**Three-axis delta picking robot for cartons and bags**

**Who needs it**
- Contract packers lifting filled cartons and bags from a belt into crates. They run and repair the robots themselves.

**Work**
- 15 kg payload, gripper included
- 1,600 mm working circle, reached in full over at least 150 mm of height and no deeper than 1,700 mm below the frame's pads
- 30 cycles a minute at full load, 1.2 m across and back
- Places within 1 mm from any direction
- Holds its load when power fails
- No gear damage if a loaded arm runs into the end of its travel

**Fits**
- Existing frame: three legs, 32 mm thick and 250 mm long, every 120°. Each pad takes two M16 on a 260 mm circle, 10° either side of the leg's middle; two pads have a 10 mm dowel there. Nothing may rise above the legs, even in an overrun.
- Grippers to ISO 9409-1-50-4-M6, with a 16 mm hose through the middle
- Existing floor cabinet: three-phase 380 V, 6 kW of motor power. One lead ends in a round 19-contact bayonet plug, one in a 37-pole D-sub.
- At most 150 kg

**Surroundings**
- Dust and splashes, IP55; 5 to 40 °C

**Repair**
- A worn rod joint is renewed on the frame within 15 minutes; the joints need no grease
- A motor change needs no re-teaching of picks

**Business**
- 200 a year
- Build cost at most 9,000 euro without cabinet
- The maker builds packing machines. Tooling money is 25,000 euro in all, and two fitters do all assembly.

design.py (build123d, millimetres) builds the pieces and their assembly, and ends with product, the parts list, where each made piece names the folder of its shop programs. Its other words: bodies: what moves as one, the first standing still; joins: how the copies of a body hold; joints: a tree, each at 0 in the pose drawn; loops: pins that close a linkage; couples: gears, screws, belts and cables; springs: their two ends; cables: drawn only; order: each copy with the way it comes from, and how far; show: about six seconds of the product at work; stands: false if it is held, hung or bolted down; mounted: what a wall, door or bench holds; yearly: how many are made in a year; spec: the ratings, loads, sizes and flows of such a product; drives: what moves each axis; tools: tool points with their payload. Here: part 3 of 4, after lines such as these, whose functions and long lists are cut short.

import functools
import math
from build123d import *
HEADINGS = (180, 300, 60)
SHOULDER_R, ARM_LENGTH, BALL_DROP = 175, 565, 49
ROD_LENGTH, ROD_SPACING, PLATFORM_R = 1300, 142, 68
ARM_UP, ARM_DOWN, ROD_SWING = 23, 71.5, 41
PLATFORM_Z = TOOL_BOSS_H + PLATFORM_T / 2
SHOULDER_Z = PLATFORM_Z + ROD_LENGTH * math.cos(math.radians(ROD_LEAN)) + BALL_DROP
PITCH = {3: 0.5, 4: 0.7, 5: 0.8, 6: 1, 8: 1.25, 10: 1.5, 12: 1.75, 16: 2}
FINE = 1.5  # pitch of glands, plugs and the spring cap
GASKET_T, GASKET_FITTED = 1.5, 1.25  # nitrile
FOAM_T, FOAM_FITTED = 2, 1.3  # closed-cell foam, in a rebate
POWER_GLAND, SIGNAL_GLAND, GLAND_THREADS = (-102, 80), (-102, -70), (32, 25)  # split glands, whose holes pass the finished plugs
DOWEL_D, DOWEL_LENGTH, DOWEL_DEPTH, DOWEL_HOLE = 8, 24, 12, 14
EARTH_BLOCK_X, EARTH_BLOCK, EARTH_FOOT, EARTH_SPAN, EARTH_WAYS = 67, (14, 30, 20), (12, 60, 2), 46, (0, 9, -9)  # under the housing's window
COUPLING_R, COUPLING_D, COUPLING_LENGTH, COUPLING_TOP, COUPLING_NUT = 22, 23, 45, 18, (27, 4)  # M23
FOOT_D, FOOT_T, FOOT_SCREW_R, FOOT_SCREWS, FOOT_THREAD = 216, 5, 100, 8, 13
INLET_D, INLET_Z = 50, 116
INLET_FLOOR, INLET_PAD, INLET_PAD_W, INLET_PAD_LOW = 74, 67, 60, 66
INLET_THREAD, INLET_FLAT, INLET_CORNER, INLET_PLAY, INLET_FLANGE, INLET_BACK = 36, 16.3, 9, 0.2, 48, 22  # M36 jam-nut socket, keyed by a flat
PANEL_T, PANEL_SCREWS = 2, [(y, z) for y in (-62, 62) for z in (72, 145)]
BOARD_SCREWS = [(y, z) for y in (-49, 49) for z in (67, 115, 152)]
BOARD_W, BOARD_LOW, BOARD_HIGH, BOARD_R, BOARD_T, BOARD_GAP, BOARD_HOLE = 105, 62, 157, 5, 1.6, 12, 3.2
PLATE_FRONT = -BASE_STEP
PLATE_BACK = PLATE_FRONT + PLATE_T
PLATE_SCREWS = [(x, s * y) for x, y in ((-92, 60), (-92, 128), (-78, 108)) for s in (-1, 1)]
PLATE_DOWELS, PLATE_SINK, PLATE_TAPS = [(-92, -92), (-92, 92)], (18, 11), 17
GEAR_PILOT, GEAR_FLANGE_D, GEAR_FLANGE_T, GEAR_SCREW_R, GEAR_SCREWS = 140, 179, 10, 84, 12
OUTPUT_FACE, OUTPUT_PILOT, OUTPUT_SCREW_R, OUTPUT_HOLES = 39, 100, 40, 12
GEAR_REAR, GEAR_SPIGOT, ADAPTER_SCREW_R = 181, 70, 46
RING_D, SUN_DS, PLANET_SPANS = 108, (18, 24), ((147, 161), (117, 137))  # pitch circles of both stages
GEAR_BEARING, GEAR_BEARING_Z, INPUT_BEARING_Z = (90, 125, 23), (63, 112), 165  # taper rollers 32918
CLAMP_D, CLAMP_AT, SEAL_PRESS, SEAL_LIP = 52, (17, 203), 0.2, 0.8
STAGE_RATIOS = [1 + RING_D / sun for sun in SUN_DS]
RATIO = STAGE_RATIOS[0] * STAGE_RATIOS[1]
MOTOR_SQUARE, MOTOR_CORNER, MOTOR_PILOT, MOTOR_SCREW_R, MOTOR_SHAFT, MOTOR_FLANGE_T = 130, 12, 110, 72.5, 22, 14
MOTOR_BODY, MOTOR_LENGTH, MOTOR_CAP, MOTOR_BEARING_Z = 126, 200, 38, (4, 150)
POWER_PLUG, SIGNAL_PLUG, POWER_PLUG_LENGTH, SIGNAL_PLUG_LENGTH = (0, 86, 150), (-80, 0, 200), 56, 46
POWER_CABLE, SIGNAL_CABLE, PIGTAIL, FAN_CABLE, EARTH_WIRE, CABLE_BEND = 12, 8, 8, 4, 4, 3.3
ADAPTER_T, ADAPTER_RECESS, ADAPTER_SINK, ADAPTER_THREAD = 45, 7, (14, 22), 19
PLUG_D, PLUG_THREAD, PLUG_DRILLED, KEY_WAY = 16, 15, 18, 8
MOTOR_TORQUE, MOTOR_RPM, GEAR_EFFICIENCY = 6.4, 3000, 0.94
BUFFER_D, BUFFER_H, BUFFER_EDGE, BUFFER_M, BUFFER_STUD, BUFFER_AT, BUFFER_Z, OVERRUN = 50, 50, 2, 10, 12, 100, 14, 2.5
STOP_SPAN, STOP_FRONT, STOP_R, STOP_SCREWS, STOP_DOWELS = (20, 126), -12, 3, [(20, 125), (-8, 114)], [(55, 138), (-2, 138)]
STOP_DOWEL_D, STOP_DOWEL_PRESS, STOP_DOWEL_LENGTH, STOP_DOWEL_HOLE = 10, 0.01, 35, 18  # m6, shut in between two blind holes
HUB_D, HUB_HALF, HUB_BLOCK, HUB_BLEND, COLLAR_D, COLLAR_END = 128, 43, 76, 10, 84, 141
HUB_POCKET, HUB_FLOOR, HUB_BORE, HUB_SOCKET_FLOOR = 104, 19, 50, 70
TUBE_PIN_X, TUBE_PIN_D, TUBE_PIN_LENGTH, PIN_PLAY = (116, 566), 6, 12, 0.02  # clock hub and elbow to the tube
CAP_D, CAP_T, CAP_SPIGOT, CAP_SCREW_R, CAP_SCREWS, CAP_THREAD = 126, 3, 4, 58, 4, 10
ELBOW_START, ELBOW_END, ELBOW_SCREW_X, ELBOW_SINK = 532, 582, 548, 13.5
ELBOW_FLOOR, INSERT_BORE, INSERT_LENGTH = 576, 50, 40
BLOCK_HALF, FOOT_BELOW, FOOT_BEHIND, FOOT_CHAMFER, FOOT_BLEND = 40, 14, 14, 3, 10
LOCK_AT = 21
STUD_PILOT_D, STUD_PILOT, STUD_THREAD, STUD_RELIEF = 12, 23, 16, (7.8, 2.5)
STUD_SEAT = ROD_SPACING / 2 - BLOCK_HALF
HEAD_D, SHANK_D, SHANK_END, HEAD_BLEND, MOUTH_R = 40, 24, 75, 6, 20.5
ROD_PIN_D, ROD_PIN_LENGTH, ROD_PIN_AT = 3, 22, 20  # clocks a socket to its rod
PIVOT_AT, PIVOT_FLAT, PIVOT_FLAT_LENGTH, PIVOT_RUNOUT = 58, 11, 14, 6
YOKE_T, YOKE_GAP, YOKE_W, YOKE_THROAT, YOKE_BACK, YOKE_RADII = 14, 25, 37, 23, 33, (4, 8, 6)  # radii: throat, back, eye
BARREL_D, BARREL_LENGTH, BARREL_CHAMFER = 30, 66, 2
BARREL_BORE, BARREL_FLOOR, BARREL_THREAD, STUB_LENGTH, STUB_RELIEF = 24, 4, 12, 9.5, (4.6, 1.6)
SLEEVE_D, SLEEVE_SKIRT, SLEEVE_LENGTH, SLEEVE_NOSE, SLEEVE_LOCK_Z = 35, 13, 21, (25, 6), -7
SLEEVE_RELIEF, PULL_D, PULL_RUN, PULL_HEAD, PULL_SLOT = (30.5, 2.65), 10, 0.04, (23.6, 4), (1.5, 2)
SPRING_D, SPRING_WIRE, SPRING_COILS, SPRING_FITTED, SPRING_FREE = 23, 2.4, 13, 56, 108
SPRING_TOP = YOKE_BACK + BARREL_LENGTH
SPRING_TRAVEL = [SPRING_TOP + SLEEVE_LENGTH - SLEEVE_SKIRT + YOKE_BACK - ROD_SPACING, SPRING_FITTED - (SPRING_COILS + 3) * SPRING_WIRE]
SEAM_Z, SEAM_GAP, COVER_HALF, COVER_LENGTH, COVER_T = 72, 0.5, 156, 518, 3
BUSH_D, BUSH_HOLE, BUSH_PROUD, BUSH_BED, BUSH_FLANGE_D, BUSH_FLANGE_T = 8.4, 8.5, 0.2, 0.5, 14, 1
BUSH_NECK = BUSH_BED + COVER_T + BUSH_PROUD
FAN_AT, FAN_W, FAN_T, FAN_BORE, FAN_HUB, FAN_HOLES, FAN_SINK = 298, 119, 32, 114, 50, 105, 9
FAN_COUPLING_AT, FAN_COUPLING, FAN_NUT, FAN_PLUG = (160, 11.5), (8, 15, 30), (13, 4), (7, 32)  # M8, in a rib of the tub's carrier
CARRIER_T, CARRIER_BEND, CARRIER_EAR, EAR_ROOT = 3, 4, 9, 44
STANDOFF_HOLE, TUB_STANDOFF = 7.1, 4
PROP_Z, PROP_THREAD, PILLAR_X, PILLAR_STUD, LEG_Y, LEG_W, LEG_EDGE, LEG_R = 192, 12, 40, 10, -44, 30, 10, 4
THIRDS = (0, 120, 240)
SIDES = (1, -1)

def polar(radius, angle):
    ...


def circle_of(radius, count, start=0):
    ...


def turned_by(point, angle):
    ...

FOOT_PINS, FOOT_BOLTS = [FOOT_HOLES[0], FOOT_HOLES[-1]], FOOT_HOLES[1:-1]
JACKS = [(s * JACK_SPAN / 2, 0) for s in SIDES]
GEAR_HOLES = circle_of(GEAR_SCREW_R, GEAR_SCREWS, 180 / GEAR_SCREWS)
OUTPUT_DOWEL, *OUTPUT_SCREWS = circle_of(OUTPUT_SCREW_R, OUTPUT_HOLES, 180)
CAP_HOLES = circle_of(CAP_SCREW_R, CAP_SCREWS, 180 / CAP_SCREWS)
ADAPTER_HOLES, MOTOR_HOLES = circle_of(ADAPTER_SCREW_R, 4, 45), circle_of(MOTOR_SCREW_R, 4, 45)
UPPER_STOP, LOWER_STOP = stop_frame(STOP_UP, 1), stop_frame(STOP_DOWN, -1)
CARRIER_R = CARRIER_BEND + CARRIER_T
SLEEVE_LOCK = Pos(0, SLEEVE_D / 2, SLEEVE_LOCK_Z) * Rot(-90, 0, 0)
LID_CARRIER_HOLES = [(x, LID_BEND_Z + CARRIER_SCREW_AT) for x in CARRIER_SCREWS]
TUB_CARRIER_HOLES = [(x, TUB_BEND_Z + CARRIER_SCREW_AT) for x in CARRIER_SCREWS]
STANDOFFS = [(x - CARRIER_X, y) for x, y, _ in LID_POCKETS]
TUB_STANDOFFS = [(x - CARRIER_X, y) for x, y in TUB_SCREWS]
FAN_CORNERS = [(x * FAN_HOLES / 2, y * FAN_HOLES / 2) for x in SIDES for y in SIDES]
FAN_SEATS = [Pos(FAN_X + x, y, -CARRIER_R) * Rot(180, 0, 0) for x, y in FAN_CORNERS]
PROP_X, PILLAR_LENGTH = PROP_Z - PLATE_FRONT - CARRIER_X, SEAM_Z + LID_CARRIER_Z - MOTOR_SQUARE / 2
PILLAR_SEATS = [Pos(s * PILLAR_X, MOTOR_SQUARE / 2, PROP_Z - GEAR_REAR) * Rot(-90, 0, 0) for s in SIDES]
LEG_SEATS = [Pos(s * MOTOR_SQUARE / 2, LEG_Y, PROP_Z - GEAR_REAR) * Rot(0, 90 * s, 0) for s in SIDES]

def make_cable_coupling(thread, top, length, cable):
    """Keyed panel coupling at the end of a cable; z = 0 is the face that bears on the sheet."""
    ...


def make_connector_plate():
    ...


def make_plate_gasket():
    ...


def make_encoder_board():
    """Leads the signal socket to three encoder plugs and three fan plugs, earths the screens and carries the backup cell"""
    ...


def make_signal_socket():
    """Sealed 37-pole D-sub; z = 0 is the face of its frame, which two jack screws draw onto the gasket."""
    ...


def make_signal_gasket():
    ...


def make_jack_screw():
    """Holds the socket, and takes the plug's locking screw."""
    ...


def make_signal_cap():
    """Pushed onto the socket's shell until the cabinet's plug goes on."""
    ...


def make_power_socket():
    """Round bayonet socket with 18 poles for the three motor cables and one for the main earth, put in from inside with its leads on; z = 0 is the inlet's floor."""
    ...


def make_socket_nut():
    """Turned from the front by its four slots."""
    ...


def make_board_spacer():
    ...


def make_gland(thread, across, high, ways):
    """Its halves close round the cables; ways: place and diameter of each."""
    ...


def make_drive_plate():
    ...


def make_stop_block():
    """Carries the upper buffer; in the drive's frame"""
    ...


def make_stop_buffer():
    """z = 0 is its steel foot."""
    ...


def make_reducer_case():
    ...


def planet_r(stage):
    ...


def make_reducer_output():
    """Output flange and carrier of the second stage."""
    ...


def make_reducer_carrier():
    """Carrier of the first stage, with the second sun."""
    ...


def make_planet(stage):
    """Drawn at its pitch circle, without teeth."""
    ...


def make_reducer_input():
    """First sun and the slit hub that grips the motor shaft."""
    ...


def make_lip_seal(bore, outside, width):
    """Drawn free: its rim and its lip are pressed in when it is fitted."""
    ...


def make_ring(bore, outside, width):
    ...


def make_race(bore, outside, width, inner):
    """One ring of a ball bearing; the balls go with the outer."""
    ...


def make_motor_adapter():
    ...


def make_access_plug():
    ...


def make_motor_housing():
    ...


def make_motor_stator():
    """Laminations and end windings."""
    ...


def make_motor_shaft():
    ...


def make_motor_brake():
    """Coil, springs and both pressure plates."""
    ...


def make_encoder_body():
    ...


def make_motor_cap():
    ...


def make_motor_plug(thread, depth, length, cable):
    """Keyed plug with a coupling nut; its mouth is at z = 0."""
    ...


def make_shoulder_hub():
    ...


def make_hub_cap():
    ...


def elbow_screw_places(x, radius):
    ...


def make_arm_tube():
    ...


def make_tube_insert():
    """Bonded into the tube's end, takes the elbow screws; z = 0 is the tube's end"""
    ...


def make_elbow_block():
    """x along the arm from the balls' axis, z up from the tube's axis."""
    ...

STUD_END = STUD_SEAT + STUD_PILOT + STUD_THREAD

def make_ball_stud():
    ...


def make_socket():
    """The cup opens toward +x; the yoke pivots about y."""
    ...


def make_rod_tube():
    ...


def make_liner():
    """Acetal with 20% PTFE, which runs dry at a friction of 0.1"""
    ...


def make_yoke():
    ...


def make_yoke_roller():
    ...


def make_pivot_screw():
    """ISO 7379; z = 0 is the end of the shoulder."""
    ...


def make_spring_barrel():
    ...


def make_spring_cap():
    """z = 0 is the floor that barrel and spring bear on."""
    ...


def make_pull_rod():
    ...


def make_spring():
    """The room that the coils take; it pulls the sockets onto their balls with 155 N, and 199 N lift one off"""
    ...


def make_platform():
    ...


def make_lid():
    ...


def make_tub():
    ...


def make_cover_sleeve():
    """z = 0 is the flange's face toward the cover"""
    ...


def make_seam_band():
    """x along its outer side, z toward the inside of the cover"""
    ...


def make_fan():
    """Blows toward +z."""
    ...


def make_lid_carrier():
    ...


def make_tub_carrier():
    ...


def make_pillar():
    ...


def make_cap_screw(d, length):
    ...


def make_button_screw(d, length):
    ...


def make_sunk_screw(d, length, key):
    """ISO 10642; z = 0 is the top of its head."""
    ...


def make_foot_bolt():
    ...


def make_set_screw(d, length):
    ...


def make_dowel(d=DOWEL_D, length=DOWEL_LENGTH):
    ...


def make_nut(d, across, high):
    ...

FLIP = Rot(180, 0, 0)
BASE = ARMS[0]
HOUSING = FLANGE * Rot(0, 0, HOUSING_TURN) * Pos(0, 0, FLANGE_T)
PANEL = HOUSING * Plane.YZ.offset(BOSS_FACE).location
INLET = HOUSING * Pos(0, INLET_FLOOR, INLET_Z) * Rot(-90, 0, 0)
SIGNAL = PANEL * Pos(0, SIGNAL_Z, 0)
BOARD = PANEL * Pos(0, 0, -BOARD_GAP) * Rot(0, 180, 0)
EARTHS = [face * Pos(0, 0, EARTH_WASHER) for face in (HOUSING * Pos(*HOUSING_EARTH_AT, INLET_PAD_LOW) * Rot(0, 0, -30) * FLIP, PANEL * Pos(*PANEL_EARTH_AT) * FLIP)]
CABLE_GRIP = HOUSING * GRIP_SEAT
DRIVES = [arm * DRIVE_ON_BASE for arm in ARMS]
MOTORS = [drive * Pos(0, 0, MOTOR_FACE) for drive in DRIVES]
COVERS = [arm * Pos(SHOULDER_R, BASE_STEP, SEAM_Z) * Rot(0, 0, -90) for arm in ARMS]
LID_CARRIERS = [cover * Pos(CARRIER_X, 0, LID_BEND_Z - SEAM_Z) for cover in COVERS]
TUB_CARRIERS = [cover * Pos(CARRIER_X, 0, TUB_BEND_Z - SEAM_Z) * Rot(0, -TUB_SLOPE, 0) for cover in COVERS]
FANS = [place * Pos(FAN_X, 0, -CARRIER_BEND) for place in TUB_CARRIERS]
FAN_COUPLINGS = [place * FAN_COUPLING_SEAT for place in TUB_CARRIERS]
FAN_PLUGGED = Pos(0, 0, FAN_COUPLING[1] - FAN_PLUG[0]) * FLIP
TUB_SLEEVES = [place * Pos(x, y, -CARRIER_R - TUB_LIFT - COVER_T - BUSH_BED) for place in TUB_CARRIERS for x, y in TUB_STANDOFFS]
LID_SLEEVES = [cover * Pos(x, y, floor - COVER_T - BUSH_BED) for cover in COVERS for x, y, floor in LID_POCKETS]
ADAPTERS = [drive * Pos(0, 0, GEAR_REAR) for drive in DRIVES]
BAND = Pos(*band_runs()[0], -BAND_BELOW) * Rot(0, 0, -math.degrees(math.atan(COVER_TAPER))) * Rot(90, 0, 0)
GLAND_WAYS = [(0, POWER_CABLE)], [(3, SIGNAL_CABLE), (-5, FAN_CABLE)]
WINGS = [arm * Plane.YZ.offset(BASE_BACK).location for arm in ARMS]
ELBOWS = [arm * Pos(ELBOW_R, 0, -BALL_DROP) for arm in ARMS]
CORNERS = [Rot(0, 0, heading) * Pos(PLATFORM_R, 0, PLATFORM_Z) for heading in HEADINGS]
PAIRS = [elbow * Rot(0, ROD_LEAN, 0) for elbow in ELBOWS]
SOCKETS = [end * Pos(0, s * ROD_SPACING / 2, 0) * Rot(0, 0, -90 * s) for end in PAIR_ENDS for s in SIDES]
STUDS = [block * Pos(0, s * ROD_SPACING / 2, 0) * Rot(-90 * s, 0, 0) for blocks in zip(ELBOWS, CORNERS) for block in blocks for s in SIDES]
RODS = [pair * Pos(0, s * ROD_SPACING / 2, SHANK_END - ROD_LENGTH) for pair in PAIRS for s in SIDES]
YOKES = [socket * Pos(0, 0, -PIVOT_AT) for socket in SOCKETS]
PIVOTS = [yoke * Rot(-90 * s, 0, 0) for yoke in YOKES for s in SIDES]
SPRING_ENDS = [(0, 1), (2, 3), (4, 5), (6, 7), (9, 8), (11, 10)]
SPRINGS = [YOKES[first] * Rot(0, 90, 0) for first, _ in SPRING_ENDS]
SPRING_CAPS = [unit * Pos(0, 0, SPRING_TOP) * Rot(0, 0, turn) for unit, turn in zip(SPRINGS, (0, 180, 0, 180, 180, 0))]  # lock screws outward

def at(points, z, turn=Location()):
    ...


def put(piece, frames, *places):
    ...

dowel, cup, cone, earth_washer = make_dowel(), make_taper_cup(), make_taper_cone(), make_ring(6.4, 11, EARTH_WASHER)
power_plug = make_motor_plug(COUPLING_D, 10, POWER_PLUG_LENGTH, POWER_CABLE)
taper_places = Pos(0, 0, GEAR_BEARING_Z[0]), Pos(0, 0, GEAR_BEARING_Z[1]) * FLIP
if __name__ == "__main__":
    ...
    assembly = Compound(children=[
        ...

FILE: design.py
        *put(make_foot_bolt(), [HOUSING], *at(FOOT_BOLTS, FOOT_T)),  # Foot bolt
        INLET * make_power_socket(),  # Power socket-1
        INLET * Pos(0, 0, INLET_PAD - INLET_FLOOR - (GASKET_FITTED + GASKET_T) / 2) * make_ring(INLET_THREAD, INLET_FLANGE, GASKET_T),  # Power gasket-1
        INLET * make_socket_nut(),  # Socket nut-1
        PANEL * Pos(0, 0, -(FOAM_FITTED + FOAM_T) / 2) * make_plate_gasket(),  # Plate gasket-1
        PANEL * make_connector_plate(),  # Connector plate-1
        *put(make_button_screw(4, 10), [PANEL], *at(PANEL_SCREWS, PANEL_T)),  # Panel screw
        SIGNAL * Pos(0, 0, -GASKET_FITTED) * make_signal_socket(),  # Signal socket-1
        SIGNAL * Pos(0, 0, -(GASKET_FITTED + GASKET_T) / 2) * make_signal_gasket(),  # Signal gasket-1
        *put(make_jack_screw(), [SIGNAL], *at(JACKS, PANEL_T)),  # Jack screw
        SIGNAL * Pos(0, 0, PANEL_T) * make_signal_cap(),  # Signal cap-1
        *put(make_board_spacer(), [PANEL], *at(BOARD_SCREWS, -BOARD_GAP)),  # Board spacer
        *put(make_button_screw(3, 8), [PANEL], *at(BOARD_SCREWS, PANEL_T)),  # Spacer screw
        BOARD * make_encoder_board(),  # Encoder board-1
        *put(make_button_screw(3, 6), [PANEL], *at(BOARD_SCREWS, -BOARD_GAP - BOARD_T, FLIP)),  # Board screw
        *put(make_gland(GLAND_THREADS[0], 40, 24, GLAND_WAYS[0]), WINGS, Pos(*POWER_GLAND)),  # Power gland
        *put(make_gland(GLAND_THREADS[1], 32, 24, GLAND_WAYS[1]), WINGS, Pos(*SIGNAL_GLAND)),  # Signal gland
        *put(dowel, DRIVES, *at(PLATE_DOWELS, PLATE_FRONT - DOWEL_DEPTH)),  # Plate dowel
        *put(make_drive_plate(), DRIVES, Pos(0, 0, PLATE_FRONT)),  # Drive plate
        *put(make_cap_screw(10, 35), DRIVES, *at(PLATE_SCREWS, PLATE_BACK - PLATE_SINK[1])),  # Plate screw
        *put(make_stop_block(), DRIVES),  # Stop block
        *put(make_dowel(STOP_DOWEL_D + STOP_DOWEL_PRESS, STOP_DOWEL_LENGTH), DRIVES, *at(STOP_DOWELS, PLATE_FRONT + STOP_DOWEL_HOLE, FLIP)),  # Stop dowel
        *put(make_cap_screw(10, 70), DRIVES, *at(STOP_SCREWS, STOP_FRONT + PLATE_SINK[1], FLIP)),  # Stop screw
        *put(make_stop_buffer(), DRIVES, UPPER_STOP, LOWER_STOP),  # Stop buffer
        *put(make_reducer_case(), DRIVES),  # Reducer case
        *put(make_lip_seal(OUTPUT_PILOT, GEAR_BEARING[1], 10), DRIVES, Pos(0, 0, GEAR_BEARING_Z[0] - 11)),  # Reducer seal
        *put(cup, DRIVES, *taper_places),  # Output bearing cup
        *put(cone, DRIVES, *taper_places),  # Output bearing cone
        *put(make_reducer_output(), DRIVES),  # Reducer output
        *put(make_planet(1), DRIVES, *at(circle_of(planet_r(1), 3), PLANET_SPANS[1][0])),  # Second planet
        *put(make_reducer_carrier(), DRIVES),  # Reducer carrier
        *put(make_planet(0), DRIVES, *at(circle_of(planet_r(0), 3, 60), PLANET_SPANS[0][0])),  # First planet
        *put(make_reducer_input(), DRIVES),  # Reducer input
        *put(make_race(40, 68, 15, inner=False), DRIVES, Pos(0, 0, INPUT_BEARING_Z)),  # Input bearing outer
        *put(make_race(40, 68, 15, inner=True), DRIVES, Pos(0, 0, INPUT_BEARING_Z)),  # Input bearing inner
        *put(make_cap_screw(6, 25), DRIVES, Pos(CLAMP_AT[0], 7, CLAMP_AT[1]) * Rot(-90, 0, 0)),  # Clamping screw
        *put(make_cap_screw(6, 25), DRIVES, *at(GEAR_HOLES, PLATE_BACK + GEAR_FLANGE_T)),  # Reducer screw
        *put(make_motor_adapter(), DRIVES, Pos(0, 0, GEAR_REAR)),  # Motor adapter
        *put(make_cap_screw(8, 35), MOTORS, *at(ADAPTER_HOLES, -ADAPTER_SINK[1])),  # Adapter screw
        *put(make_access_plug(), DRIVES, Pos(CLAMP_AT[0], MOTOR_SQUARE / 2, CLAMP_AT[1]) * Rot(-90, 0, 0)),  # Access plug
        *put(make_motor_housing(), MOTORS),  # Motor housing
        *put(make_motor_stator(), MOTORS),  # Motor stator
        *put(make_motor_shaft(), MOTORS),  # Motor shaft
        *put(make_ring(30, 64, 90), MOTORS, Pos(0, 0, 42)),  # Motor rotor
        *put(make_lip_seal(25, 40, 7), MOTORS, Pos(0, 0, -5)),  # Motor seal
        *put(make_race(25, 52, 15, inner=False), MOTORS, Pos(0, 0, MOTOR_BEARING_Z[0])),  # Front bearing outer
        *put(make_race(25, 52, 15, inner=True), MOTORS, Pos(0, 0, MOTOR_BEARING_Z[0])),  # Front bearing inner
        *put(make_race(20, 47, 14, inner=False), MOTORS, Pos(0, 0, MOTOR_BEARING_Z[1])),  # Rear bearing outer
        *put(make_race(20, 47, 14, inner=True), MOTORS, Pos(0, 0, MOTOR_BEARING_Z[1])),  # Rear bearing inner
        *put(make_motor_brake(), MOTORS),  # Brake
        *put(make_ring(20, 84, 4), MOTORS, Pos(0, 0, 184)),  # Brake disc
        *put(make_encoder_body(), MOTORS, Pos(0, 0, MOTOR_LENGTH)),  # Encoder
        *put(make_ring(9, 36, 2), MOTORS, Pos(0, 0, MOTOR_LENGTH + 13)),  # Encoder disc
        *put(make_ring(6, 48, 1.6), MOTORS, Pos(0, 0, MOTOR_LENGTH + 20)),  # Encoder circuit
        *put(make_motor_cap(), MOTORS, Pos(0, 0, MOTOR_LENGTH)),  # Motor cap
        *put(make_cap_screw(8, 30), MOTORS, *at(MOTOR_HOLES, MOTOR_FLANGE_T)),  # Motor screw
        *put(power_plug, MOTORS, Pos(*POWER_PLUG)),  # Power plug
        *put(make_motor_plug(17, 8, SIGNAL_PLUG_LENGTH, SIGNAL_CABLE), MOTORS, Pos(*SIGNAL_PLUG)),  # Encoder plug
        *put(dowel, DRIVES, Pos(*OUTPUT_DOWEL, OUTPUT_FACE - DOWEL_DEPTH)),  # Hub dowel
        *put(make_shoulder_hub(), DRIVES),  # Shoulder hub
        *put(make_cap_screw(8, 35), DRIVES, *at(OUTPUT_SCREWS, HUB_FLOOR, FLIP)),  # Hub screw
        *put(make_hub_cap(), DRIVES, Pos(0, 0, -HUB_HALF) * FLIP),  # Hub cap
        *put(make_button_screw(4, 10), DRIVES, *at(CAP_HOLES, -HUB_HALF - CAP_T, FLIP)),  # Hub cap screw
        *put(make_arm_tube(), DRIVES),  # Arm tube
        *put(make_dowel(TUBE_PIN_D, TUBE_PIN_LENGTH), DRIVES, *at([(x, 0) for x in TUBE_PIN_X], COLLAR_D / 2 - TUBE_PIN_LENGTH)),  # Tube pin
        *put(make_tube_insert(), DRIVES, Pos(ELBOW_FLOOR, 0, 0) * Rot(0, -90, 0)),  # Tube insert
        *put(make_elbow_block(), ELBOWS, Pos(0, 0, BALL_DROP)),  # Elbow block
        *put(make_sunk_screw(6, 16, 4), DRIVES, *elbow_screw_places(ELBOW_SCREW_X, COLLAR_D / 2)),  # Elbow screw
        *put(make_set_screw(5, 10), ELBOWS, *[Pos(STUD_PILOT_D / 2 + 10, s * LOCK_AT, 0) * Rot(0, 90, 0) for s in SIDES]),  # Elbow lock screw
        CORNERS[0] * Pos(-PLATFORM_R, 0, 0) * make_platform(),  # Platform-1
        *put(make_set_screw(5, 8), CORNERS, *[Pos(STUD_PILOT_D / 2 + 8, s * LOCK_AT, 0) * Rot(0, 90, 0) for s in SIDES]),  # Platform lock screw
        *put(make_ball_stud(), STUDS),  # Ball stud
        *put(make_rod_tube(), RODS),  # Rod tube
        *put(make_dowel(ROD_PIN_D, ROD_PIN_LENGTH), SOCKETS, Pos(0, ROD_PIN_LENGTH / 2, -SHANK_END - ROD_PIN_AT) * Rot(90, 0, 0)),  # Rod pin
        *put(make_socket(), SOCKETS),  # Socket
        *put(make_liner(), SOCKETS, Rot(0, 90, 0)),  # Liner
        *put(make_yoke(), YOKES),  # Yoke
        *put(make_yoke_roller(), PIVOTS, Pos(0, 0, YOKE_GAP / 2)),  # Yoke roller
        *put(make_pivot_screw(), PIVOTS, Pos(0, 0, PIVOT_FLAT)),  # Pivot screw
        *put(make_spring_barrel(), SPRINGS, Pos(0, 0, YOKE_BACK)),  # Spring barrel
        *put(make_spring_cap(), SPRING_CAPS),  # Spring cap
        *put(make_set_screw(3, 3), SPRING_CAPS, SLEEVE_LOCK * Pos(0, 0, 3 - (SLEEVE_D - BARREL_D) / 2)),  # Cap lock screw
        *put(make_spring(), SPRINGS, Pos(0, 0, SPRING_TOP - SPRING_FITTED)),  # Spring
        *put(make_pull_rod(), SPRINGS, Pos(0, 0, ROD_SPACING - YOKE_BACK) * FLIP),  # Pull rod
        *put(make_lid_carrier(), LID_CARRIERS),  # Lid carrier
        *put(make_ring(5, STANDOFF_HOLE, 25), LID_CARRIERS, *at(STANDOFFS[:1], -CARRIER_R)),  # Long standoff
        *put(make_ring(5, STANDOFF_HOLE, 20), LID_CARRIERS, *at(STANDOFFS[1:2], -CARRIER_R)),  # Middle standoff
        *put(make_ring(5, STANDOFF_HOLE, 12), LID_CARRIERS, *at(STANDOFFS[2:], -CARRIER_R)),  # Short standoff
        *put(make_tub_carrier(), TUB_CARRIERS),  # Tub carrier
        *put(make_ring(5, STANDOFF_HOLE, TUB_STANDOFF), TUB_CARRIERS, *at(TUB_STANDOFFS, -CARRIER_BEND, FLIP)),  # Tub standoff
        *put(make_cap_screw(6, 16), DRIVES, *at(LID_CARRIER_HOLES + TUB_CARRIER_HOLES, PLATE_BACK + CARRIER_T)),  # Carrier screw
        *put(make_pillar(), ADAPTERS, *PILLAR_SEATS),  # Pillar
        *put(make_cap_screw(6, 12), ADAPTERS, *[p * Pos(0, 0, PILLAR_LENGTH + CARRIER_T) for p in PILLAR_SEATS], *[p * Pos(0, 0, CARRIER_T) for p in LEG_SEATS]),  # Prop screw
        *put(make_fan(), FANS),  # Fan
        *put(make_sunk_screw(4, 12, 2.5), TUB_CARRIERS, *FAN_SEATS),  # Fan screw
        *put(make_cable_coupling(*FAN_COUPLING, FAN_CABLE), FAN_COUPLINGS),  # Fan coupling
        *put(make_nut(FAN_COUPLING[0], *FAN_NUT), FAN_COUPLINGS, Pos(0, 0, CARRIER_T)),  # Fan coupling nut
        *put(make_motor_plug(FAN_COUPLING[0], *FAN_PLUG, FAN_CABLE), FAN_COUPLINGS, FAN_PLUGGED),  # Fan plug
        *put(make_cover_sleeve(), TUB_SLEEVES + LID_SLEEVES),  # Cover sleeve
        *put(make_seam_band(), COVERS, BAND),  # Seam band
        *put(make_tub(), COVERS, Pos(0, 0, -SEAM_GAP) * FLIP),  # Tub
        *put(make_button_screw(5, 10), TUB_SLEEVES, Pos(0, 0, -BUSH_FLANGE_T) * FLIP),  # Tub screw
        *put(make_lid(), COVERS),  # Lid
        *put(make_button_screw(5, 10), LID_SLEEVES, Pos(0, 0, BUSH_NECK)),  # Lid screw
    ])


# ================================================================ product
def point(place, *local):
    return [round(v, 3) for v in (place * Pos(*local)).position] if local else [round(v, 3) for v in place.position]


def way(place, *local):
    return [round(v, 6) for v in (place * Pos(*local)).position - place.position]


def share(k, **counts):
    """The copies that belong to the k-th of several like groups: share(1, Hub_screw=11) gives Hub screw-12 to Hub screw-22."""
    return [f"{name.replace('_', ' ')}-{k * n + i + 1}" for name, n in counts.items() for i in range(n)]


def one(name, k):
    return f"{name}-{k + 1}"


def made(name, material, finish, *threads):
    return {name: {"folder": name.lower().replace(" ", "_"), "material": material, "finish": finish, **({"threads": list(threads)} if threads else {})}}


def bought(name, what, material=None, finish=None, grams=None, threads=None):
    words = {"material": material, "finish": finish, "grams": grams, "threads": threads}
    return {name: {"bought": what, **{key: value for key, value in words.items() if value}}}


def thread(male, d, start, end, pitch=None):
    return {"male": male, "d": d, "pitch": pitch or PITCH[d], "from": list(start), "to": list(end)}


ALLOY, CAST, SHEET = "aluminium 6061-T6", "aluminium A356", "aluminium 5052-H32"
BLACK, BRIGHT, RED, PLATE_GREY = "black anodised", "aluminium", "#e8231e paint", "#3a3c3e paint"
REDUCER = "planetary reducer, 140 mm flange output, two stages 38.5:1, 450 N m rated, 810 accelerating, 1350 in an emergency stop, reduced backlash under 1 arcmin"
MOTOR = "AC servo motor 130 frame, 400 V 2 kW, 6.4 N m at 3000 rpm, 24 V brake of 12 N m, absolute encoder, PT1000 winding sensor, IP65"
PLUG, PLUG_NUT = "M23 servo power plug, 6 poles, 630 V 28 A", thread(False, COUPLING_D, (0, 0, 0), (0, 0, -10), 1)
TOOTHED_WASHER = "toothed lock washer DIN 6797 A 6.4"
STUB_THREAD = thread(True, 6, (0, 0, -STUB_LENGTH), (0, 0, -STUB_RELIEF[1]))
STUD_BORE = BLOCK_HALF - STUD_PILOT - 1

PIECES = {
    **made("Base", CAST, RED),
    **made("Bottom gasket", "foam", "black rubber"),
    **made("Bottom plate", SHEET, RED),
    **made("Mounting flange", "mild steel S235", "black paint"),
    **made("Housing gasket", "foam", "black rubber"),
    **made("Connector housing", CAST, BRIGHT),
    **made("Plate gasket", "foam", "black rubber"),
    **made("Connector plate", SHEET, PLATE_GREY),
    **made("Encoder board", "FR4", "green"),
    **made("Drive plate", ALLOY, BLACK),
    **made("Motor adapter", ALLOY, BRIGHT),
    **made("Shoulder hub", ALLOY, BLACK),
    **made("Hub cap", ALLOY, "#d9ae1a anodised"),
    **made("Tube insert", ALLOY, BRIGHT),
    **made("Elbow block", ALLOY, BLACK, thread(False, 10, (0, -STUD_BORE, -BALL_DROP), (0, STUD_BORE, -BALL_DROP))),
    **made("Platform", ALLOY, BLACK, *[thread(False, 10, *[(*turned_by((PLATFORM_R, s * STUD_BORE), a), 0) for s in SIDES]) for a in THIRDS]),
    **made("Ball stud", "stainless steel 420", "stainless steel", thread(True, 10, (0, 0, -STUD_END), (0, 0, -STUD_SEAT - STUD_PILOT - STUD_RELIEF[1]))),
    **made("Socket", ALLOY, BRIGHT),
    **made("Liner", "acetal (POM)", "#c9ab84 plastic"),
    **made("Yoke", ALLOY, BRIGHT, thread(False, 6, (YOKE_BACK, 0, 0), (YOKE_THROAT, 0, 0))),
    **made("Yoke roller", "acetal (POM)", "#d8d8d4 plastic"),
    **made("Spring barrel", ALLOY, BRIGHT, STUB_THREAD, thread(True, BARREL_D, (0, 0, BARREL_LENGTH), (0, 0, BARREL_LENGTH - BARREL_THREAD - 2), FINE)),
    **made("Spring cap", ALLOY, BRIGHT, thread(False, BARREL_D, (0, 0, -SLEEVE_SKIRT), (0, 0, -SLEEVE_RELIEF[1]), FINE)),
    **made("Spring", "spring steel", "blackened steel"),
    **made("Pull rod", "stainless steel 303", "stainless steel", STUB_THREAD),
    **made("Lid carrier", SHEET, BRIGHT),
    **made("Tub carrier", SHEET, BRIGHT),
    **made("Tub", "ABS", "#f1eee2 plastic"),
    **made("Lid", "ABS", "#e8231e plastic"),
    **made("Seam band", "ABS", "#f1eee2 plastic"),
    **made("Stop block", ALLOY, BLACK),
    **made("Junction plate", SHEET, BRIGHT),
    **made("Cable clamp", ALLOY, BRIGHT),
    **made("Cover sleeve", "stainless steel 303", "stainless steel"),
    **bought("Arm tube", "carbon fibre tube 76 x 70, ends ground, drilled and reamed in line", "carbon fibre", "#383735 plastic", 540),
    **bought("Rod tube", "carbon fibre tube 23 x 19, cut to length, reamed in line at both ends", "carbon fibre", "#383735 plastic", 235),
    **bought("Reducer case", REDUCER, "steel", "#2f4fa8 paint", 5200, [thread(False, 8, (x, y, GEAR_REAR), (x, y, GEAR_REAR - 15)) for x, y in ADAPTER_HOLES]),
    **bought("Reducer output", REDUCER, "steel", "steel", 3000, [thread(False, 8, (x, y, OUTPUT_FACE), (x, y, OUTPUT_FACE + 19)) for x, y in OUTPUT_SCREWS]),
    **bought("Reducer seal", REDUCER, "rubber NBR", "black rubber", 60),
    **bought("Output bearing cup", REDUCER, "steel", "steel", 300),
    **bought("Output bearing cone", REDUCER, "steel", "steel", 480),
    **bought("Second planet", REDUCER, "steel", "blackened steel", 170),
    **bought("Reducer carrier", REDUCER, "steel", "steel", 560),
    **bought("First planet", REDUCER, "steel", "blackened steel", 140),
    **bought("Reducer input", REDUCER, "steel", "steel", 540, [thread(False, 6, (CLAMP_AT[0], -1, CLAMP_AT[1]), (CLAMP_AT[0], -19, CLAMP_AT[1]))]),
    **bought("Input bearing outer", REDUCER, "steel", "steel", 130),
    **bought("Input bearing inner", REDUCER, "steel", "steel", 60),
    **bought("Motor housing", MOTOR, "aluminium", "black paint", 2700, [thread(True, 23, POWER_PLUG, (*POWER_PLUG[:2], POWER_PLUG[2] - 10), 1)]),
    **bought("Motor stator", MOTOR, "steel", "copper", 4000),
    **bought("Motor shaft", MOTOR, "steel", "steel", 1050),
    **bought("Motor rotor", MOTOR, "steel", "blackened steel", 1500),
    **bought("Motor seal", MOTOR, "rubber NBR", "black rubber", 10),
    **bought("Front bearing outer", MOTOR, "steel", "steel", 90),
    **bought("Front bearing inner", MOTOR, "steel", "steel", 40),
    **bought("Rear bearing outer", MOTOR, "steel", "steel", 75),
    **bought("Rear bearing inner", MOTOR, "steel", "steel", 30),
    **bought("Brake", MOTOR, "steel", "zinc steel", 1100),
    **bought("Brake disc", MOTOR, "steel", "#6b5a45 plastic", 80),
    **bought("Encoder", MOTOR, "aluminium", "aluminium", 60),
    **bought("Encoder disc", MOTOR, "glass", "clear", 5),
    **bought("Encoder circuit", MOTOR, "FR4", "green", 10),
    **bought("Motor cap", MOTOR, "aluminium", "black paint", 250, [thread(True, 17, (*SIGNAL_PLUG[:2], 0), (*SIGNAL_PLUG[:2], -8), 1)]),
    **bought("Power plug", PLUG, "zinc", "chrome", 130, [PLUG_NUT]),
    **bought("Junction plug", PLUG, "zinc", "chrome", 130, [PLUG_NUT]),
    **bought("Cable coupling", "M23 servo panel coupling, 6 poles, 630 V 28 A", "zinc", "chrome", 100, [thread(True, COUPLING_D, (0, 0, 0), (0, 0, COUPLING_TOP), 1)]),
    **bought("Coupling nut", "lock nut M23x1", "brass", "chrome", 7, [thread(False, COUPLING_D, (0, 0, 0), (0, 0, COUPLING_NUT[1]), 1)]),
    **bought("Encoder plug", "M17 encoder plug, 9 poles", "zinc", "chrome", 60, [thread(False, 17, (0, 0, 0), (0, 0, -8), 1)]),

    **bought("Power socket", "round bayonet socket, jam-nut mount M36x1.5, 18 poles and a leading earth contact for 4 mm2, 500 V 20 A, screen clamp, IP67", "zinc", "black plastic", 150,
             [thread(True, INLET_THREAD, (0, 0, -3), (0, 0, 5), FINE)]),
    **bought("Socket nut", "slotted ring nut M36x1.5", "brass", "black plastic", 20, [thread(False, INLET_THREAD, (0, 0, 0), (0, 0, 4), FINE)]),
    **bought("Power gasket", "flat gasket 36 x 48 x 1.5", "rubber NBR", "black rubber", 1.5),
    **bought("Signal socket", "D-sub 37 board socket with sealing frame, M3 inserts and board locks, IP67", "PBT-GF30", "#3a3c3e plastic", 35,
             [thread(False, 3, (x, y, 0), (x, y, -6.5)) for x, y in JACKS]),
    **bought("Signal gasket", "panel gasket for D-sub 37, 1.5 thick", "rubber NBR", "black rubber", 2),
    **bought("Jack screw", "D-sub jack screw M3 x 8 with sealing ring", "stainless steel 304", "stainless steel", 1, [thread(True, 3, (0, 0, 0), (0, 0, -8))]),
    **bought("Signal cap", "protective cap for D-sub 37", "TPE", "#3a3c3e plastic", 4),
    **bought("Power gland", "split cable gland M32x1.5, one way, IP65", "PC", "black plastic", 25, [thread(True, GLAND_THREADS[0], (0, 0, 0), (0, 0, -12), FINE)]),
    **bought("Signal gland", "split cable gland M25x1.5, two ways, IP65", "PC", "black plastic", 18, [thread(True, GLAND_THREADS[1], (0, 0, 0), (0, 0, -12), FINE)]),
    **bought("Fan", "axial fan 119 x 119 x 32, 24 V 5 W, 170 m3/h, IP55, cast frame tapped M4, with a short lead", "aluminium", "black paint", 300,
             [thread(False, 4, (x, y, 0), (x, y, FAN_T)) for x, y in FAN_CORNERS]),
    **bought("Fan coupling", "M8 panel coupling, 3 poles, 60 V 3 A, IP67", "brass", "chrome", 12, [thread(True, FAN_COUPLING[0], (0, 0, 0), (0, 0, FAN_COUPLING[1]), 1)]),
    **bought("Fan plug", "M8 plug, 3 poles, 60 V 3 A, IP67", "PA6", "black plastic", 8, [thread(False, FAN_COUPLING[0], (0, 0, 0), (0, 0, -FAN_PLUG[0]), 1)]),
    **bought("Pillar", "hexagon pillar M6 x 45, male and female", "steel", "zinc steel", 29,
             [thread(True, 6, (0, 0, 0), (0, 0, -PILLAR_STUD)), thread(False, 6, (0, 0, PILLAR_LENGTH), (0, 0, PILLAR_LENGTH - PROP_THREAD))]),
    **bought("Earth stud", "STUD M6x12", finish=PLATE_GREY),  # its flush head is touched up with the plate's paint
    **bought("Earth lug", "ring terminal M6, 4 mm2", "copper", "copper", 3),
    **bought("Earth washer", TOOTHED_WASHER, "spring steel", "zinc steel", 0.4),
    **bought("Block washer", TOOTHED_WASHER, "spring steel", "zinc steel", 0.4),
    **bought("Earth block", "earth terminal block, 3 push-in ways for 4 mm2, 32 A, on a brass foot for two M6", "brass", "#9db82a plastic", 35),
    **bought("Board spacer", "hexagon spacer M3 x 12, tapped through", "brass", "brass", 2, [thread(False, 3, (0, 0, 0), (0, 0, BOARD_GAP))]),
    **bought("Stop buffer", "urethane buffer 50 x 50, 95 Shore A, 320 J, on a steel foot with M10 stud", "TPU", "#1c1c1c plastic", 160,
             [thread(True, BUFFER_M, (0, 0, 0), (0, 0, -BUFFER_STUD))]),
    **bought("Stop dowel", f"hardened dowel pin ISO 8734 {STOP_DOWEL_D} x {STOP_DOWEL_LENGTH}", "steel", "steel", 21),
    **bought("Tube pin", f"ISO2338 {TUBE_PIN_D}x{TUBE_PIN_LENGTH}", finish="blackened steel"),
    **bought("Rod pin", f"ISO2338 {ROD_PIN_D}x{ROD_PIN_LENGTH}", finish="blackened steel"),
    **bought("Access plug", "screw plug DIN 908 M16x1.5", "steel", "zinc steel", 22, [thread(True, PLUG_D, (0, 0, 0), (0, 0, -12), FINE)]),
    **bought("Pivot screw", "shoulder screw ISO 7379 6 x 8, M5", "stainless steel 304", "stainless steel", 5, [thread(True, 5, (0, 0, 0), (0, 0, -9.5))]),
}
# Socket cap screws are of class 10.9, the others A2 stainless.
for standard, names in {
    "ISO4762 M12x30": ["Flange screw"], "ISO4762 M10x70": ["Stop screw"], "ISO4762 M10x35": ["Plate screw"], "ISO4762 M8x35": ["Adapter screw", "Hub screw"],
    "ISO4762 M8x30": ["Motor screw"], "ISO4762 M6x25": ["Reducer screw", "Clamping screw"],
    "ISO4762 M6x16": ["Carrier screw"], "ISO4762 M6x12": ["Prop screw"],
    "ISO4032 M6": ["Earth nut"], "ISO10642 M4x12": ["Fan screw"], "ISO2338 6x20": ["Foot pin"],
    "ISO10642 M6x16": ["Elbow screw"], "ISO7380 M6x12": ["Bottom screw", "Earth screw", "Block screw"],
    "ISO7380 M4x20": ["Grip screw"], "CLINCH M4": ["Grip nut"], "ISO4035 M8x1": ["Fan coupling nut"], "ISO4026 M3x3": ["Cap lock screw"],
    "ISO7380 M5x10": ["Tub screw", "Lid screw", "Junction screw"], "ISO7380 M4x10": ["Panel screw", "Hub cap screw"], "ISO7380 M3x8": ["Spacer screw"],
    "ISO7380 M3x6": ["Board screw"], "ISO4017 M5x16": ["Foot bolt"], "ISO4026 M5x10": ["Elbow lock screw"], "ISO4026 M5x8": ["Platform lock screw"],
    "ISO2338 8x24": ["Flange dowel", "Plate dowel", "Hub dowel"], "STANDOFF M5x4": ["Tub standoff"],
    "STANDOFF M5x25": ["Long standoff"], "STANDOFF M5x20": ["Middle standoff"], "STANDOFF M5x12": ["Short standoff"],
}.items():
    for name in names:
        PIECES.update(bought(name, standard, finish="zinc steel" if standard.startswith("ISO4762") else "stainless steel"))

OUTPUT_PARTS = dict(Reducer_output=1, Output_bearing_cone=2, Second_planet=3)
STAGE_PARTS = dict(Reducer_carrier=1, First_planet=3)
INPUT_PARTS = dict(Reducer_input=1, Input_bearing_inner=1)
GEAR_PARTS = dict(Reducer_case=1, Reducer_seal=1, Output_bearing_cup=2, Input_bearing_outer=1, **OUTPUT_PARTS, **STAGE_PARTS, **INPUT_PARTS)
ROTOR_PARTS = dict(Motor_shaft=1, Motor_rotor=1, Front_bearing_inner=1, Rear_bearing_inner=1, Brake_disc=1, Encoder_disc=1)
MOTOR_PARTS = dict(Motor_housing=1, Motor_stator=1, Motor_seal=1, Front_bearing_outer=1, Rear_bearing_outer=1, Brake=1, Encoder=1,
                   Encoder_circuit=1, Motor_cap=1, **ROTOR_PARTS)
ARM_PARTS = dict(Hub_dowel=1, Shoulder_hub=1, Hub_screw=11, Hub_cap=1, Hub_cap_screw=CAP_SCREWS, Arm_tube=1, Tube_insert=1, Elbow_block=1,
                 Elbow_screw=3, Elbow_lock_screw=2, Tube_pin=2)


def rod_sockets(n):
    """Upper and lower socket of the n-th rod."""
    return [4 * (n // 2) + n % 2 + 2 * end for end in (0, 1)]


def rod_of(socket):
    return f"rod {2 * (socket // 4) + socket % 2 + 1}"


bodies = {"base": ["Base-1"], "platform": ["Platform-1", *share(0, Platform_lock_screw=6)]}
joints, loops, couples, drives, springs = [], [], [], [], []
# Threads are locked with compound; flange sealant lies between base and mounting flange and under the
# heads of the spacer screws. All of these come apart again and are not listed as glue
joins = [[dowel, "Base-1", "press"] for dowel in share(0, Flange_dowel=2, Plate_dowel=6)] + [[pin, "Mounting flange-1", "press"] for pin in share(0, Foot_pin=2)]
joins += [["Signal socket-1", "Encoder board-1", "solder"], ["Signal cap-1", "Signal socket-1", "press"], ["Earth stud-1", "Connector plate-1", "press"]]
joins += [[nut, "Junction plate-1", "press"] for nut in share(0, Grip_nut=2)]

for k, drive in enumerate(DRIVES):
    n, axis = k + 1, {"at": point(drive, 0, 0, GEAR_BEARING_Z[0]), "axis": way(drive, 0, 0, -1)}
    bodies[f"arm {n}"] = share(k, **ARM_PARTS, **OUTPUT_PARTS) + share(2 * k, Ball_stud=2)
    bodies[f"stage {n}"] = share(k, **STAGE_PARTS)
    bodies[f"rotor {n}"] = share(k, **INPUT_PARTS, **ROTOR_PARTS, Clamping_screw=1)
    bodies["platform"] += share(2 * k + 1, Ball_stud=2)
    joints += [{"name": f"shoulder {n}", "type": "hinge", "on": "base", "moves": f"arm {n}", **axis, "range": [-ARM_UP, ARM_DOWN]},
               {"name": f"first stage {n}", "type": "hinge", "on": "base", "moves": f"stage {n}", **axis, "at": point(drive, 0, 0, PLANET_SPANS[0][0])},
               {"name": f"motor {n}", "type": "hinge", "on": "base", "moves": f"rotor {n}", **axis, "at": point(MOTORS[k])}]
    couples += [{"follows": f"first stage {n}", "drive": f"shoulder {n}", "ratio": STAGE_RATIOS[1], "unit": True,
                 "between": [one("Reducer carrier", k), one("Second planet", 3 * k)]},
                {"follows": f"motor {n}", "drive": f"first stage {n}", "ratio": STAGE_RATIOS[0], "unit": True,
                 "between": [one("Reducer input", k), one("First planet", 3 * k)]}]
    rated = round(MOTOR_TORQUE * RATIO * GEAR_EFFICIENCY)
    drives.append({"joint": f"shoulder {n}", "by": [one("Motor stator", k), one("Motor rotor", k)], "rated": rated, "peak": 3 * rated,
                   "speed": int(6 * MOTOR_RPM / RATIO), "brake": True})
    joins += [[one("Reducer input", k), one("Motor shaft", k), "clamp"], [one("Hub dowel", k), one("Reducer output", k), "press"]]
    joins += [[one("Arm tube", k), one(name, k), "glue"] for name in ("Shoulder hub", "Tube insert", "Elbow block")]
    joins += [[post, one("Lid carrier", k), "press"] for post in share(k, Long_standoff=1, Middle_standoff=1, Short_standoff=2)]
    joins += [[fixing, one("Tub carrier", k), "press"] for fixing in share(k, Tub_standoff=4)] + [[one("Seam band", k), one("Tub", k), "glue"]]
    joins += [[pin, one(name, k), "press"] for pin, name in zip(share(k, Tube_pin=2), ("Shoulder hub", "Elbow block"))]
    joins += [[dowel, one("Drive plate", k), "press"] for dowel in share(k, Stop_dowel=2)]
    joins += [[sleeve, one(name, k), "glue"] for name, first in (("Tub", 0), ("Lid", 3)) for sleeve in share(first + k, Cover_sleeve=4)]

for n in range(6):
    upper, lower = rod_sockets(n)
    # A socket turns freely about its stud, and tilts as far as the working circle asks. The cup carries the rod's force and the pair's
    # springs keep it on its ball; it comes off only when the rods are spread. In a collision the drives' torque limit guards the gears.
    rod, ball = rod_of(upper), {"type": "ball", "axis": way(STUDS[upper], 0, 0, 1), "range": [-ROD_SWING, ROD_SWING]}
    bodies[rod] = [one("Rod tube", n), *[copy for i in (upper, lower) for copy in share(i, Socket=1, Liner=1, Rod_pin=1, Pivot_screw=2)]]
    joints.append({"name": f"elbow {n + 1}", "on": f"arm {n // 2 + 1}", "moves": rod, "at": point(SOCKETS[upper]), **ball})
    if n == 0:
        joints.append({"name": "platform ball", "on": rod, "moves": "platform", "at": point(SOCKETS[lower]), **ball})
    else:
        loops.append({"type": "ball", "between": [rod, "platform"], "at": point(SOCKETS[lower]), "axis": way(RODS[n], 0, 0, 1)})
    for i in (upper, lower):
        joins += [[one("Socket", i), one("Rod tube", n), "glue"], *[[copy, one("Socket", i), "press"] for copy in share(i, Liner=1, Rod_pin=1)]]
        joins += [[roller, one("Yoke", i), "press"] for roller in share(i, Yoke_roller=2)]

for n, (unit, (first, second)) in enumerate(zip(SPRINGS, SPRING_ENDS)):
    barrel, plunger = f"barrel {n + 1}", f"plunger {n + 1}"
    bodies[barrel] = share(first, Yoke=1, Yoke_roller=2) + share(n, Spring_barrel=1, Spring_cap=1, Cap_lock_screw=1, Spring=1)
    bodies[plunger] = share(second, Yoke=1, Yoke_roller=2) + share(n, Pull_rod=1)
    joints += [{"name": f"yoke {n + 1}", "type": "hinge", "on": rod_of(first), "moves": barrel, "at": point(unit), "axis": way(unit, 0, 1, 0), "range": [-ROD_SWING, ROD_SWING]},
               {"name": f"spring {n + 1}", "type": "slide", "on": barrel, "moves": plunger, "at": point(unit, 0, 0, SPRING_TOP), "axis": way(unit, 0, 0, 1), "range": SPRING_TRAVEL}]
    loops += [{"between": [rod_of(second), plunger], "at": point(unit, 0, s * (YOKE_GAP + YOKE_W) / 4, ROD_SPACING), "axis": way(unit, 0, 1, 0)} for s in SIDES]
    springs.append({"copy": one("Spring", n), "from": [plunger, point(unit, 0, 0, SPRING_TOP - SPRING_FITTED)], "to": [barrel, point(unit, 0, 0, SPRING_TOP)]})


def step(copies, place, direction, travel):
    return {"put": copies, "from": way(place, *direction), "travel": travel}


def path(copies, place, *moves):
    return {"put": copies, "path": [way(place, *move) for move in moves]}


def earth_steps(n, fastener):
    return [step([copy], EARTHS[n], Z, 20) for copy in (one("Earth washer", 2 * n), one("Earth lug", n), one("Earth washer", 2 * n + 1), fastener)]


# All cables come finished and tested: their plugs pass the wings' holes, and the split glands and the cable clamp close round them.
# The power socket and the earth lugs are wired on the bench, and no lead ties the housing to the flange while it goes on. Through its window
# the three plugs then go onto their couplings and the earth wires into their block; the board is plugged in with the plate 100 in front of it.
# Each fan comes with its own short lead, and is plugged in under the cover.
X, Y, Z, NZ = (1, 0, 0), (0, 1, 0), (0, 0, 1), (0, 0, -1)
order = [{"put": ["Base-1"]}, step(share(0, Flange_dowel=2), BASE, Z, 20), step(["Mounting flange-1"], BASE, Z, 30), step(share(0, Flange_screw=6), BASE, Z, 50),
         {"group": "junction", "steps": [{"put": ["Junction plate-1"]}, step(share(0, Grip_nut=2), CABLE_GRIP, NZ, 10),
                                         step(share(0, Cable_coupling=3), BASE, NZ, 25), step(share(0, Coupling_nut=3), BASE, Z, 20)]},
         step(["@junction"], BASE, Z, 60), step(share(0, Junction_screw=2), BASE, Z, 15)]
for k, drive in enumerate(DRIVES):
    order += [step(share(k, Plate_dowel=2), drive, Z, 20),
              {"group": f"plate {k + 1}", "steps": [{"put": share(k, Drive_plate=1)}, step(share(k, Stop_dowel=2), drive, NZ, 30), step(share(k, Stop_block=1), drive, NZ, 25),
                                                    step(share(k, Stop_screw=2), drive, NZ, 85), step([one("Stop buffer", 2 * k)], drive * UPPER_STOP, Z, 15)]},
              path([f"@plate {k + 1}"], drive, (0, 0, 13), (150, 0, 0)), step(share(k, Plate_screw=6), drive, Z, 50),
              step(share(k, Power_gland=1, Signal_gland=1), WINGS[k], Z, 20), step([one("Stop buffer", 2 * k + 1)], drive * LOWER_STOP, Z, 30),
              step(share(k, **GEAR_PARTS), drive, Z, 150), step(share(k, Reducer_screw=GEAR_SCREWS), drive, Z, 30),
              step(share(k, Clamping_screw=1), drive, Y, 40), step(share(k, Motor_adapter=1), drive, Z, 40), step(share(k, Adapter_screw=4), drive, Z, 60),
              step(share(k, **MOTOR_PARTS), drive, Z, 60), step(share(k, Motor_screw=4), drive, Z, 35), step(share(k, Access_plug=1), drive, Y, 20),
              step(share(k, Power_plug=1, Encoder_plug=1), drive, NZ, 15), step(share(k, Hub_dowel=1), drive, NZ, 20)]
order += [step(["Cable clamp-1"], CABLE_GRIP, Z, 15), step(share(0, Grip_screw=2), CABLE_GRIP, Z, 25),
          *[step(copies, BASE, Z, 20) for copies in (["Block washer-1", "Block washer-3"], ["Earth block-1"], ["Block washer-2", "Block washer-4"], share(0, Block_screw=2))],
          step(share(0, Foot_pin=2), BASE, Z, 20), step(["Housing gasket-1"], BASE, Z, 30),
          {"group": "housing", "steps": [{"put": ["Connector housing-1"]}, *earth_steps(0, "Earth screw-1"),
                                         *[path([copy], INLET, (0, 0, -30), (0, 150, 0)) for copy in ("Power gasket-1", "Power socket-1")], step(["Socket nut-1"], INLET, Z, 25)]},
          step(["@housing"], BASE, Z, 40), step(share(0, Foot_bolt=6), BASE, Z, 20),
          *[path([one("Junction plug", k)], HOUSING, (0, 0, 70), (170, 0, 0)) for k in range(3)],
          {"group": "panel", "steps": [{"put": ["Connector plate-1"]}, step(["Earth stud-1"], PANEL, Z, 15), *earth_steps(1, "Earth nut-1")]},
          {"group": "board", "steps": [{"put": ["Encoder board-1"]}, step(["Signal socket-1"], PANEL, Z, 10), step(share(0, Board_spacer=6), PANEL, Z, 10),
                                       step(share(0, Board_screw=6), PANEL, NZ, 10), step(["Signal gasket-1"], PANEL, Z, 10), step(["@panel"], PANEL, Z, 20),
                                       step(share(0, Jack_screw=2), PANEL, Z, 12), step(share(0, Spacer_screw=6), PANEL, Z, 12), step(["Signal cap-1"], PANEL, Z, 10)]},
          step(["Plate gasket-1"], PANEL, Z, 10), step(["@board"], PANEL, Z, 30), step(share(0, Panel_screw=4), PANEL, Z, 15),
          step(["Bottom gasket-1"], BASE, NZ, 10), step(["Bottom plate-1"], BASE, NZ, 10), step(share(0, Bottom_screw=6), BASE, NZ, 20)]
for k, drive in enumerate(DRIVES):
    elbow_screws = elbow_screw_places(ELBOW_SCREW_X, 0)
    order += [{"group": f"upper arm {k + 1}", "steps": [
                  {"put": share(k, Shoulder_hub=1)}, step(share(k, Arm_tube=1), drive, X, 80), step(share(k, Tube_insert=1), drive, X, 50),
                  step(share(k, Elbow_block=1), drive, X, 50), step(share(k, Tube_pin=2), drive, Z, 15),
                  *[step([one("Elbow screw", 3 * k + i)], drive * p, Z, 20) for i, p in enumerate(elbow_screws)],
                  *[step([one("Ball stud", i)], STUDS[i], Z, 45) for i in (4 * k, 4 * k + 1)], step(share(k, Elbow_lock_screw=2), drive, X, 15)]},
              path([f"@upper arm {k + 1}"], drive, (0, 0, -25), (200, 0, 0)), step(share(k, Hub_screw=11), drive, NZ, 100),
              path(share(k, Hub_cap=1), drive, (0, 0, -10), (200, 0, 0)), step(share(k, Hub_cap_screw=CAP_SCREWS), drive, NZ, 15)]
for k, cover in enumerate(COVERS):
    order += [{"group": f"lid carrier {k + 1}", "steps": [{"put": share(k, Lid_carrier=1)},
                                                          step(share(k, Long_standoff=1, Middle_standoff=1, Short_standoff=2), cover, NZ, 30)]},
              {"group": f"tub carrier {k + 1}", "steps": [{"put": share(k, Tub_carrier=1)}, step(share(k, Tub_standoff=4), FANS[k], Z, 10)]},
              step(share(k, Pillar=2), cover, Z, 15), path([f"@lid carrier {k + 1}"], cover, (40, 0, 0), (0, 0, 60)), step([f"@tub carrier {k + 1}"], cover, NZ, 130),
              *[path(share(2 * k + i, Carrier_screw=2), DRIVES[k], (0, 0, 60), (0, 60 * s, 0)) for i, s in enumerate(SIDES)],
              *[step([screw], ADAPTERS[k] * place, Z, 15) for screw, place in zip(share(k, Prop_screw=4), PILLAR_SEATS + LEG_SEATS)],
              step(share(k, Fan_coupling=1), FAN_COUPLINGS[k], NZ, 20), step(share(k, Fan_coupling_nut=1), FAN_COUPLINGS[k], Z, 15),
              step(share(k, Fan=1), FANS[k], X, 200), step(share(k, Fan_screw=4), FANS[k], NZ, 20),
              path(share(k, Fan_plug=1), FAN_COUPLINGS[k], (0, 0, 22), (0, 80, 0))]
for k, cover in enumerate(COVERS):
    order += [{"group": f"tub {k + 1}", "steps": [{"put": share(k, Tub=1)}, step(share(k, Seam_band=1), cover, Z, 20), step(share(k, Cover_sleeve=4), TUB_CARRIERS[k], NZ, 10)]},
              {"group": f"lid {k + 1}", "steps": [{"put": share(k, Lid=1)}, step(share(3 + k, Cover_sleeve=4), cover, NZ, 10)]},
              step([f"@tub {k + 1}"], cover, NZ, 250), step(share(k, Tub_screw=4), TUB_CARRIERS[k], NZ, 15),
              step([f"@lid {k + 1}"], cover, Z, 100), step(share(k, Lid_screw=4), cover, Z, 40)]
order.append({"group": "platform", "steps": [{"put": ["Platform-1"]}, *[
    s for k, corner in enumerate(CORNERS) for s in (*[step([one("Ball stud", i)], STUDS[i], Z, 45) for i in (4 * k + 2, 4 * k + 3)],
                                                    step(share(k, Platform_lock_screw=2), corner, X, 12))]]})
for n in range(6):
    order.append({"group": f"rod {n + 1}", "steps": [{"put": [one("Rod tube", n)]}, *[
        s for i in rod_sockets(n) for s in (step([one("Socket", i)], SOCKETS[i], Z, 45), step([one("Rod pin", i)], SOCKETS[i], Y, 25),
                                                step([one("Liner", i)], SOCKETS[i], X, 30))]]})
for i, yoke in enumerate(YOKES):
    order.append({"group": f"yoke {i + 1}", "steps": [{"put": [one("Yoke", i)]}, *[
        path([one("Yoke roller", 2 * i + j)], yoke, (0, -8 * s, 0), (-20, 0, 0)) for j, s in enumerate(SIDES)]]})
for n, (unit, (first, second)) in enumerate(zip(SPRINGS, SPRING_ENDS)):
    order.append({"group": f"spring unit {n + 1}", "steps": [
        {"put": [one("Pull rod", n)]}, step([one("Spring", n)], unit, Z, 75), step([one("Spring cap", n)], unit, Z, 40),
        step([f"@yoke {second + 1}"], unit, Z, 15), step([one("Spring barrel", n)], unit, NZ, 70), step([one("Cap lock screw", n)], SPRING_CAPS[n], Y, 10),
        step([f"@yoke {first + 1}"], unit, NZ, 15)]})
for k, pair in enumerate(PAIRS):
    order.append(path([f"@rod {2 * k + 1}"], pair, (0, 17, 0), (100, 0, 0)))
    if k == 0:
        order.append(path(["@platform"], pair, (0, -17, 0), (0, 0, -100)))
    order += [path([f"@spring unit {n + 1}"], pair, (0, -22, 0), (100, 0, 0)) for n in (2 * k, 2 * k + 1)]
    order.append(path([f"@rod {2 * k + 2}"], pair, (0, -22, 0), (100, 0, 0)))
    order += [step([one("Pivot screw", i)], PIVOTS[i], Z, 20) for i in range(8 * k, 8 * k + 8)]


def shoulder_angles(x, y, z):
    """Arm angles that put the platform so far from where it is drawn."""
    angles = {}
    for k, heading in enumerate(HEADINGS):
        out, across = turned_by((x, y), -heading)
        out, down = out + PLATFORM_R - SHOULDER_R, SHOULDER_Z - PLATFORM_Z - z
        link, span = math.hypot(ARM_LENGTH, BALL_DROP), math.hypot(out, down)
        opening = math.acos((link ** 2 + span ** 2 + across ** 2 - ROD_LENGTH ** 2) / (2 * link * span))
        angles[f"shoulder {k + 1}"] = round(math.degrees(math.atan2(down, out) - opening - math.atan2(BALL_DROP, ARM_LENGTH)), 1)
    return angles


PICKS, LIFT, ARCH_STEPS = [(0, 0), (-620, -180), (560, 300), (-300, -580), (-220, 600), (0, 0)], 60, 8
show = []
for start, end in zip(PICKS, PICKS[1:]):
    for i in range(1, ARCH_STEPS + 1):
        across, up = polar(1, 180 * i / ARCH_STEPS)
        x, y = [a + (b - a) * (1 - across) / 2 for a, b in zip(start, end)]
        show.append({"move": shoulder_angles(x, y, LIFT * up), "seconds": 0.13, "steady": True})
    show.append({"move": show[-1]["move"], "seconds": 0.2})

# Supply rails, all from the floor cabinet (3 x 380 V, 10 kVA), which holds their breakers and is not part of the robot:
#   motors    3 x 380 V, 5.5 A rated and 16.5 A peak each, from one servo drive an axis: power socket, junction plug, 4 x 1.5 mm2 shielded, M23 plug
#   brakes    24 V, 0.8 A each, from each drive's brake output: power socket, junction plug, 2 x 0.75 mm2 in the motor's cable
#   encoders  5 V, 0.15 A each and one data pair to each drive: signal socket, encoder board, 3 x 2 x 0.25 mm2 shielded, M17 plug;
#             each encoder also reads its motor's winding sensor, and the drive derates and trips by it
#   screens   of the encoder cables: from the M17 shells by a pin of their own on the board to the signal socket's shell and the earthed connector plate,
#             apart from 0 V; of the motor cables: all round in the M23 shells and in the power socket's screen clamp, on no pole
#   backup    3.6 V lithium cell on the encoder board, behind a diode and 100 ohms, through the third pair of each encoder cable
#   fans      24 V, 0.21 A each, from the cabinet's control supply, fused 1 A: signal socket, encoder board, 2 x 0.34 mm2, M8 coupling and plug
#   earth     one wire of 4 mm2 from the power socket's earth contact to the earth block on the mounting flange, and one each from there to the lugs
#             of housing and connector plate; each motor has its own core. The socket's 19 contacts: 9 phases, 3 motor earths, 6 for the brakes, this one
# The stop buttons and door switches act in the cabinet on two channels: they take the drives' torque away and drop the brake supply.
def cable(d, finish, *runs):
    """Straight runs between corners, given frame by frame, and bends of a little over three diameters' radius."""
    corners = [(place * Pos(*p)).position for place, *points in runs for p in points]
    headings = [(b - a).normalized() for a, b in zip(corners, corners[1:])]
    through = [(corners[0], headings[0])]
    for corner, before, after in zip(corners[1:], headings, headings[1:]):
        reach = CABLE_BEND * d * math.tan(math.radians(before.get_angle(after)) / 2)
        through += [(corner - before * reach, before), (corner + after * reach, after)]
    through.append((corners[-1], headings[-1]))
    return {"d": d, "finish": finish, "through": [["base", [round(v, 2) for v in p], [round(v, 4) for v in h]] for p, h in through]}


SOCKET_BACK, LUG_END, LUG_LEAD, WAY_FLOOR = INLET_FLOOR - INLET_BACK, (18, 0, 2.5), (36, 0, 2.5), EARTH_BLOCK[2] - 4
# Main earth, the housing's and the plate's. The plate's wire lets it come 110 out of the window, and is taut before any other lead.
earth_runs = [[(HOUSING, (10, SOCKET_BACK, INLET_Z - 8), (10, SOCKET_BACK - 16, INLET_Z - 8), (42, 42, 90), (48, 22, 60))],
              [(EARTHS[0], LUG_END, LUG_LEAD), (HOUSING, (58, 40, 46))],
              [(EARTHS[1], LUG_END, LUG_LEAD), (HOUSING, (76, -2, 56), (62, -46, 60), (32, -58, 50), (40, -24, 40))]]
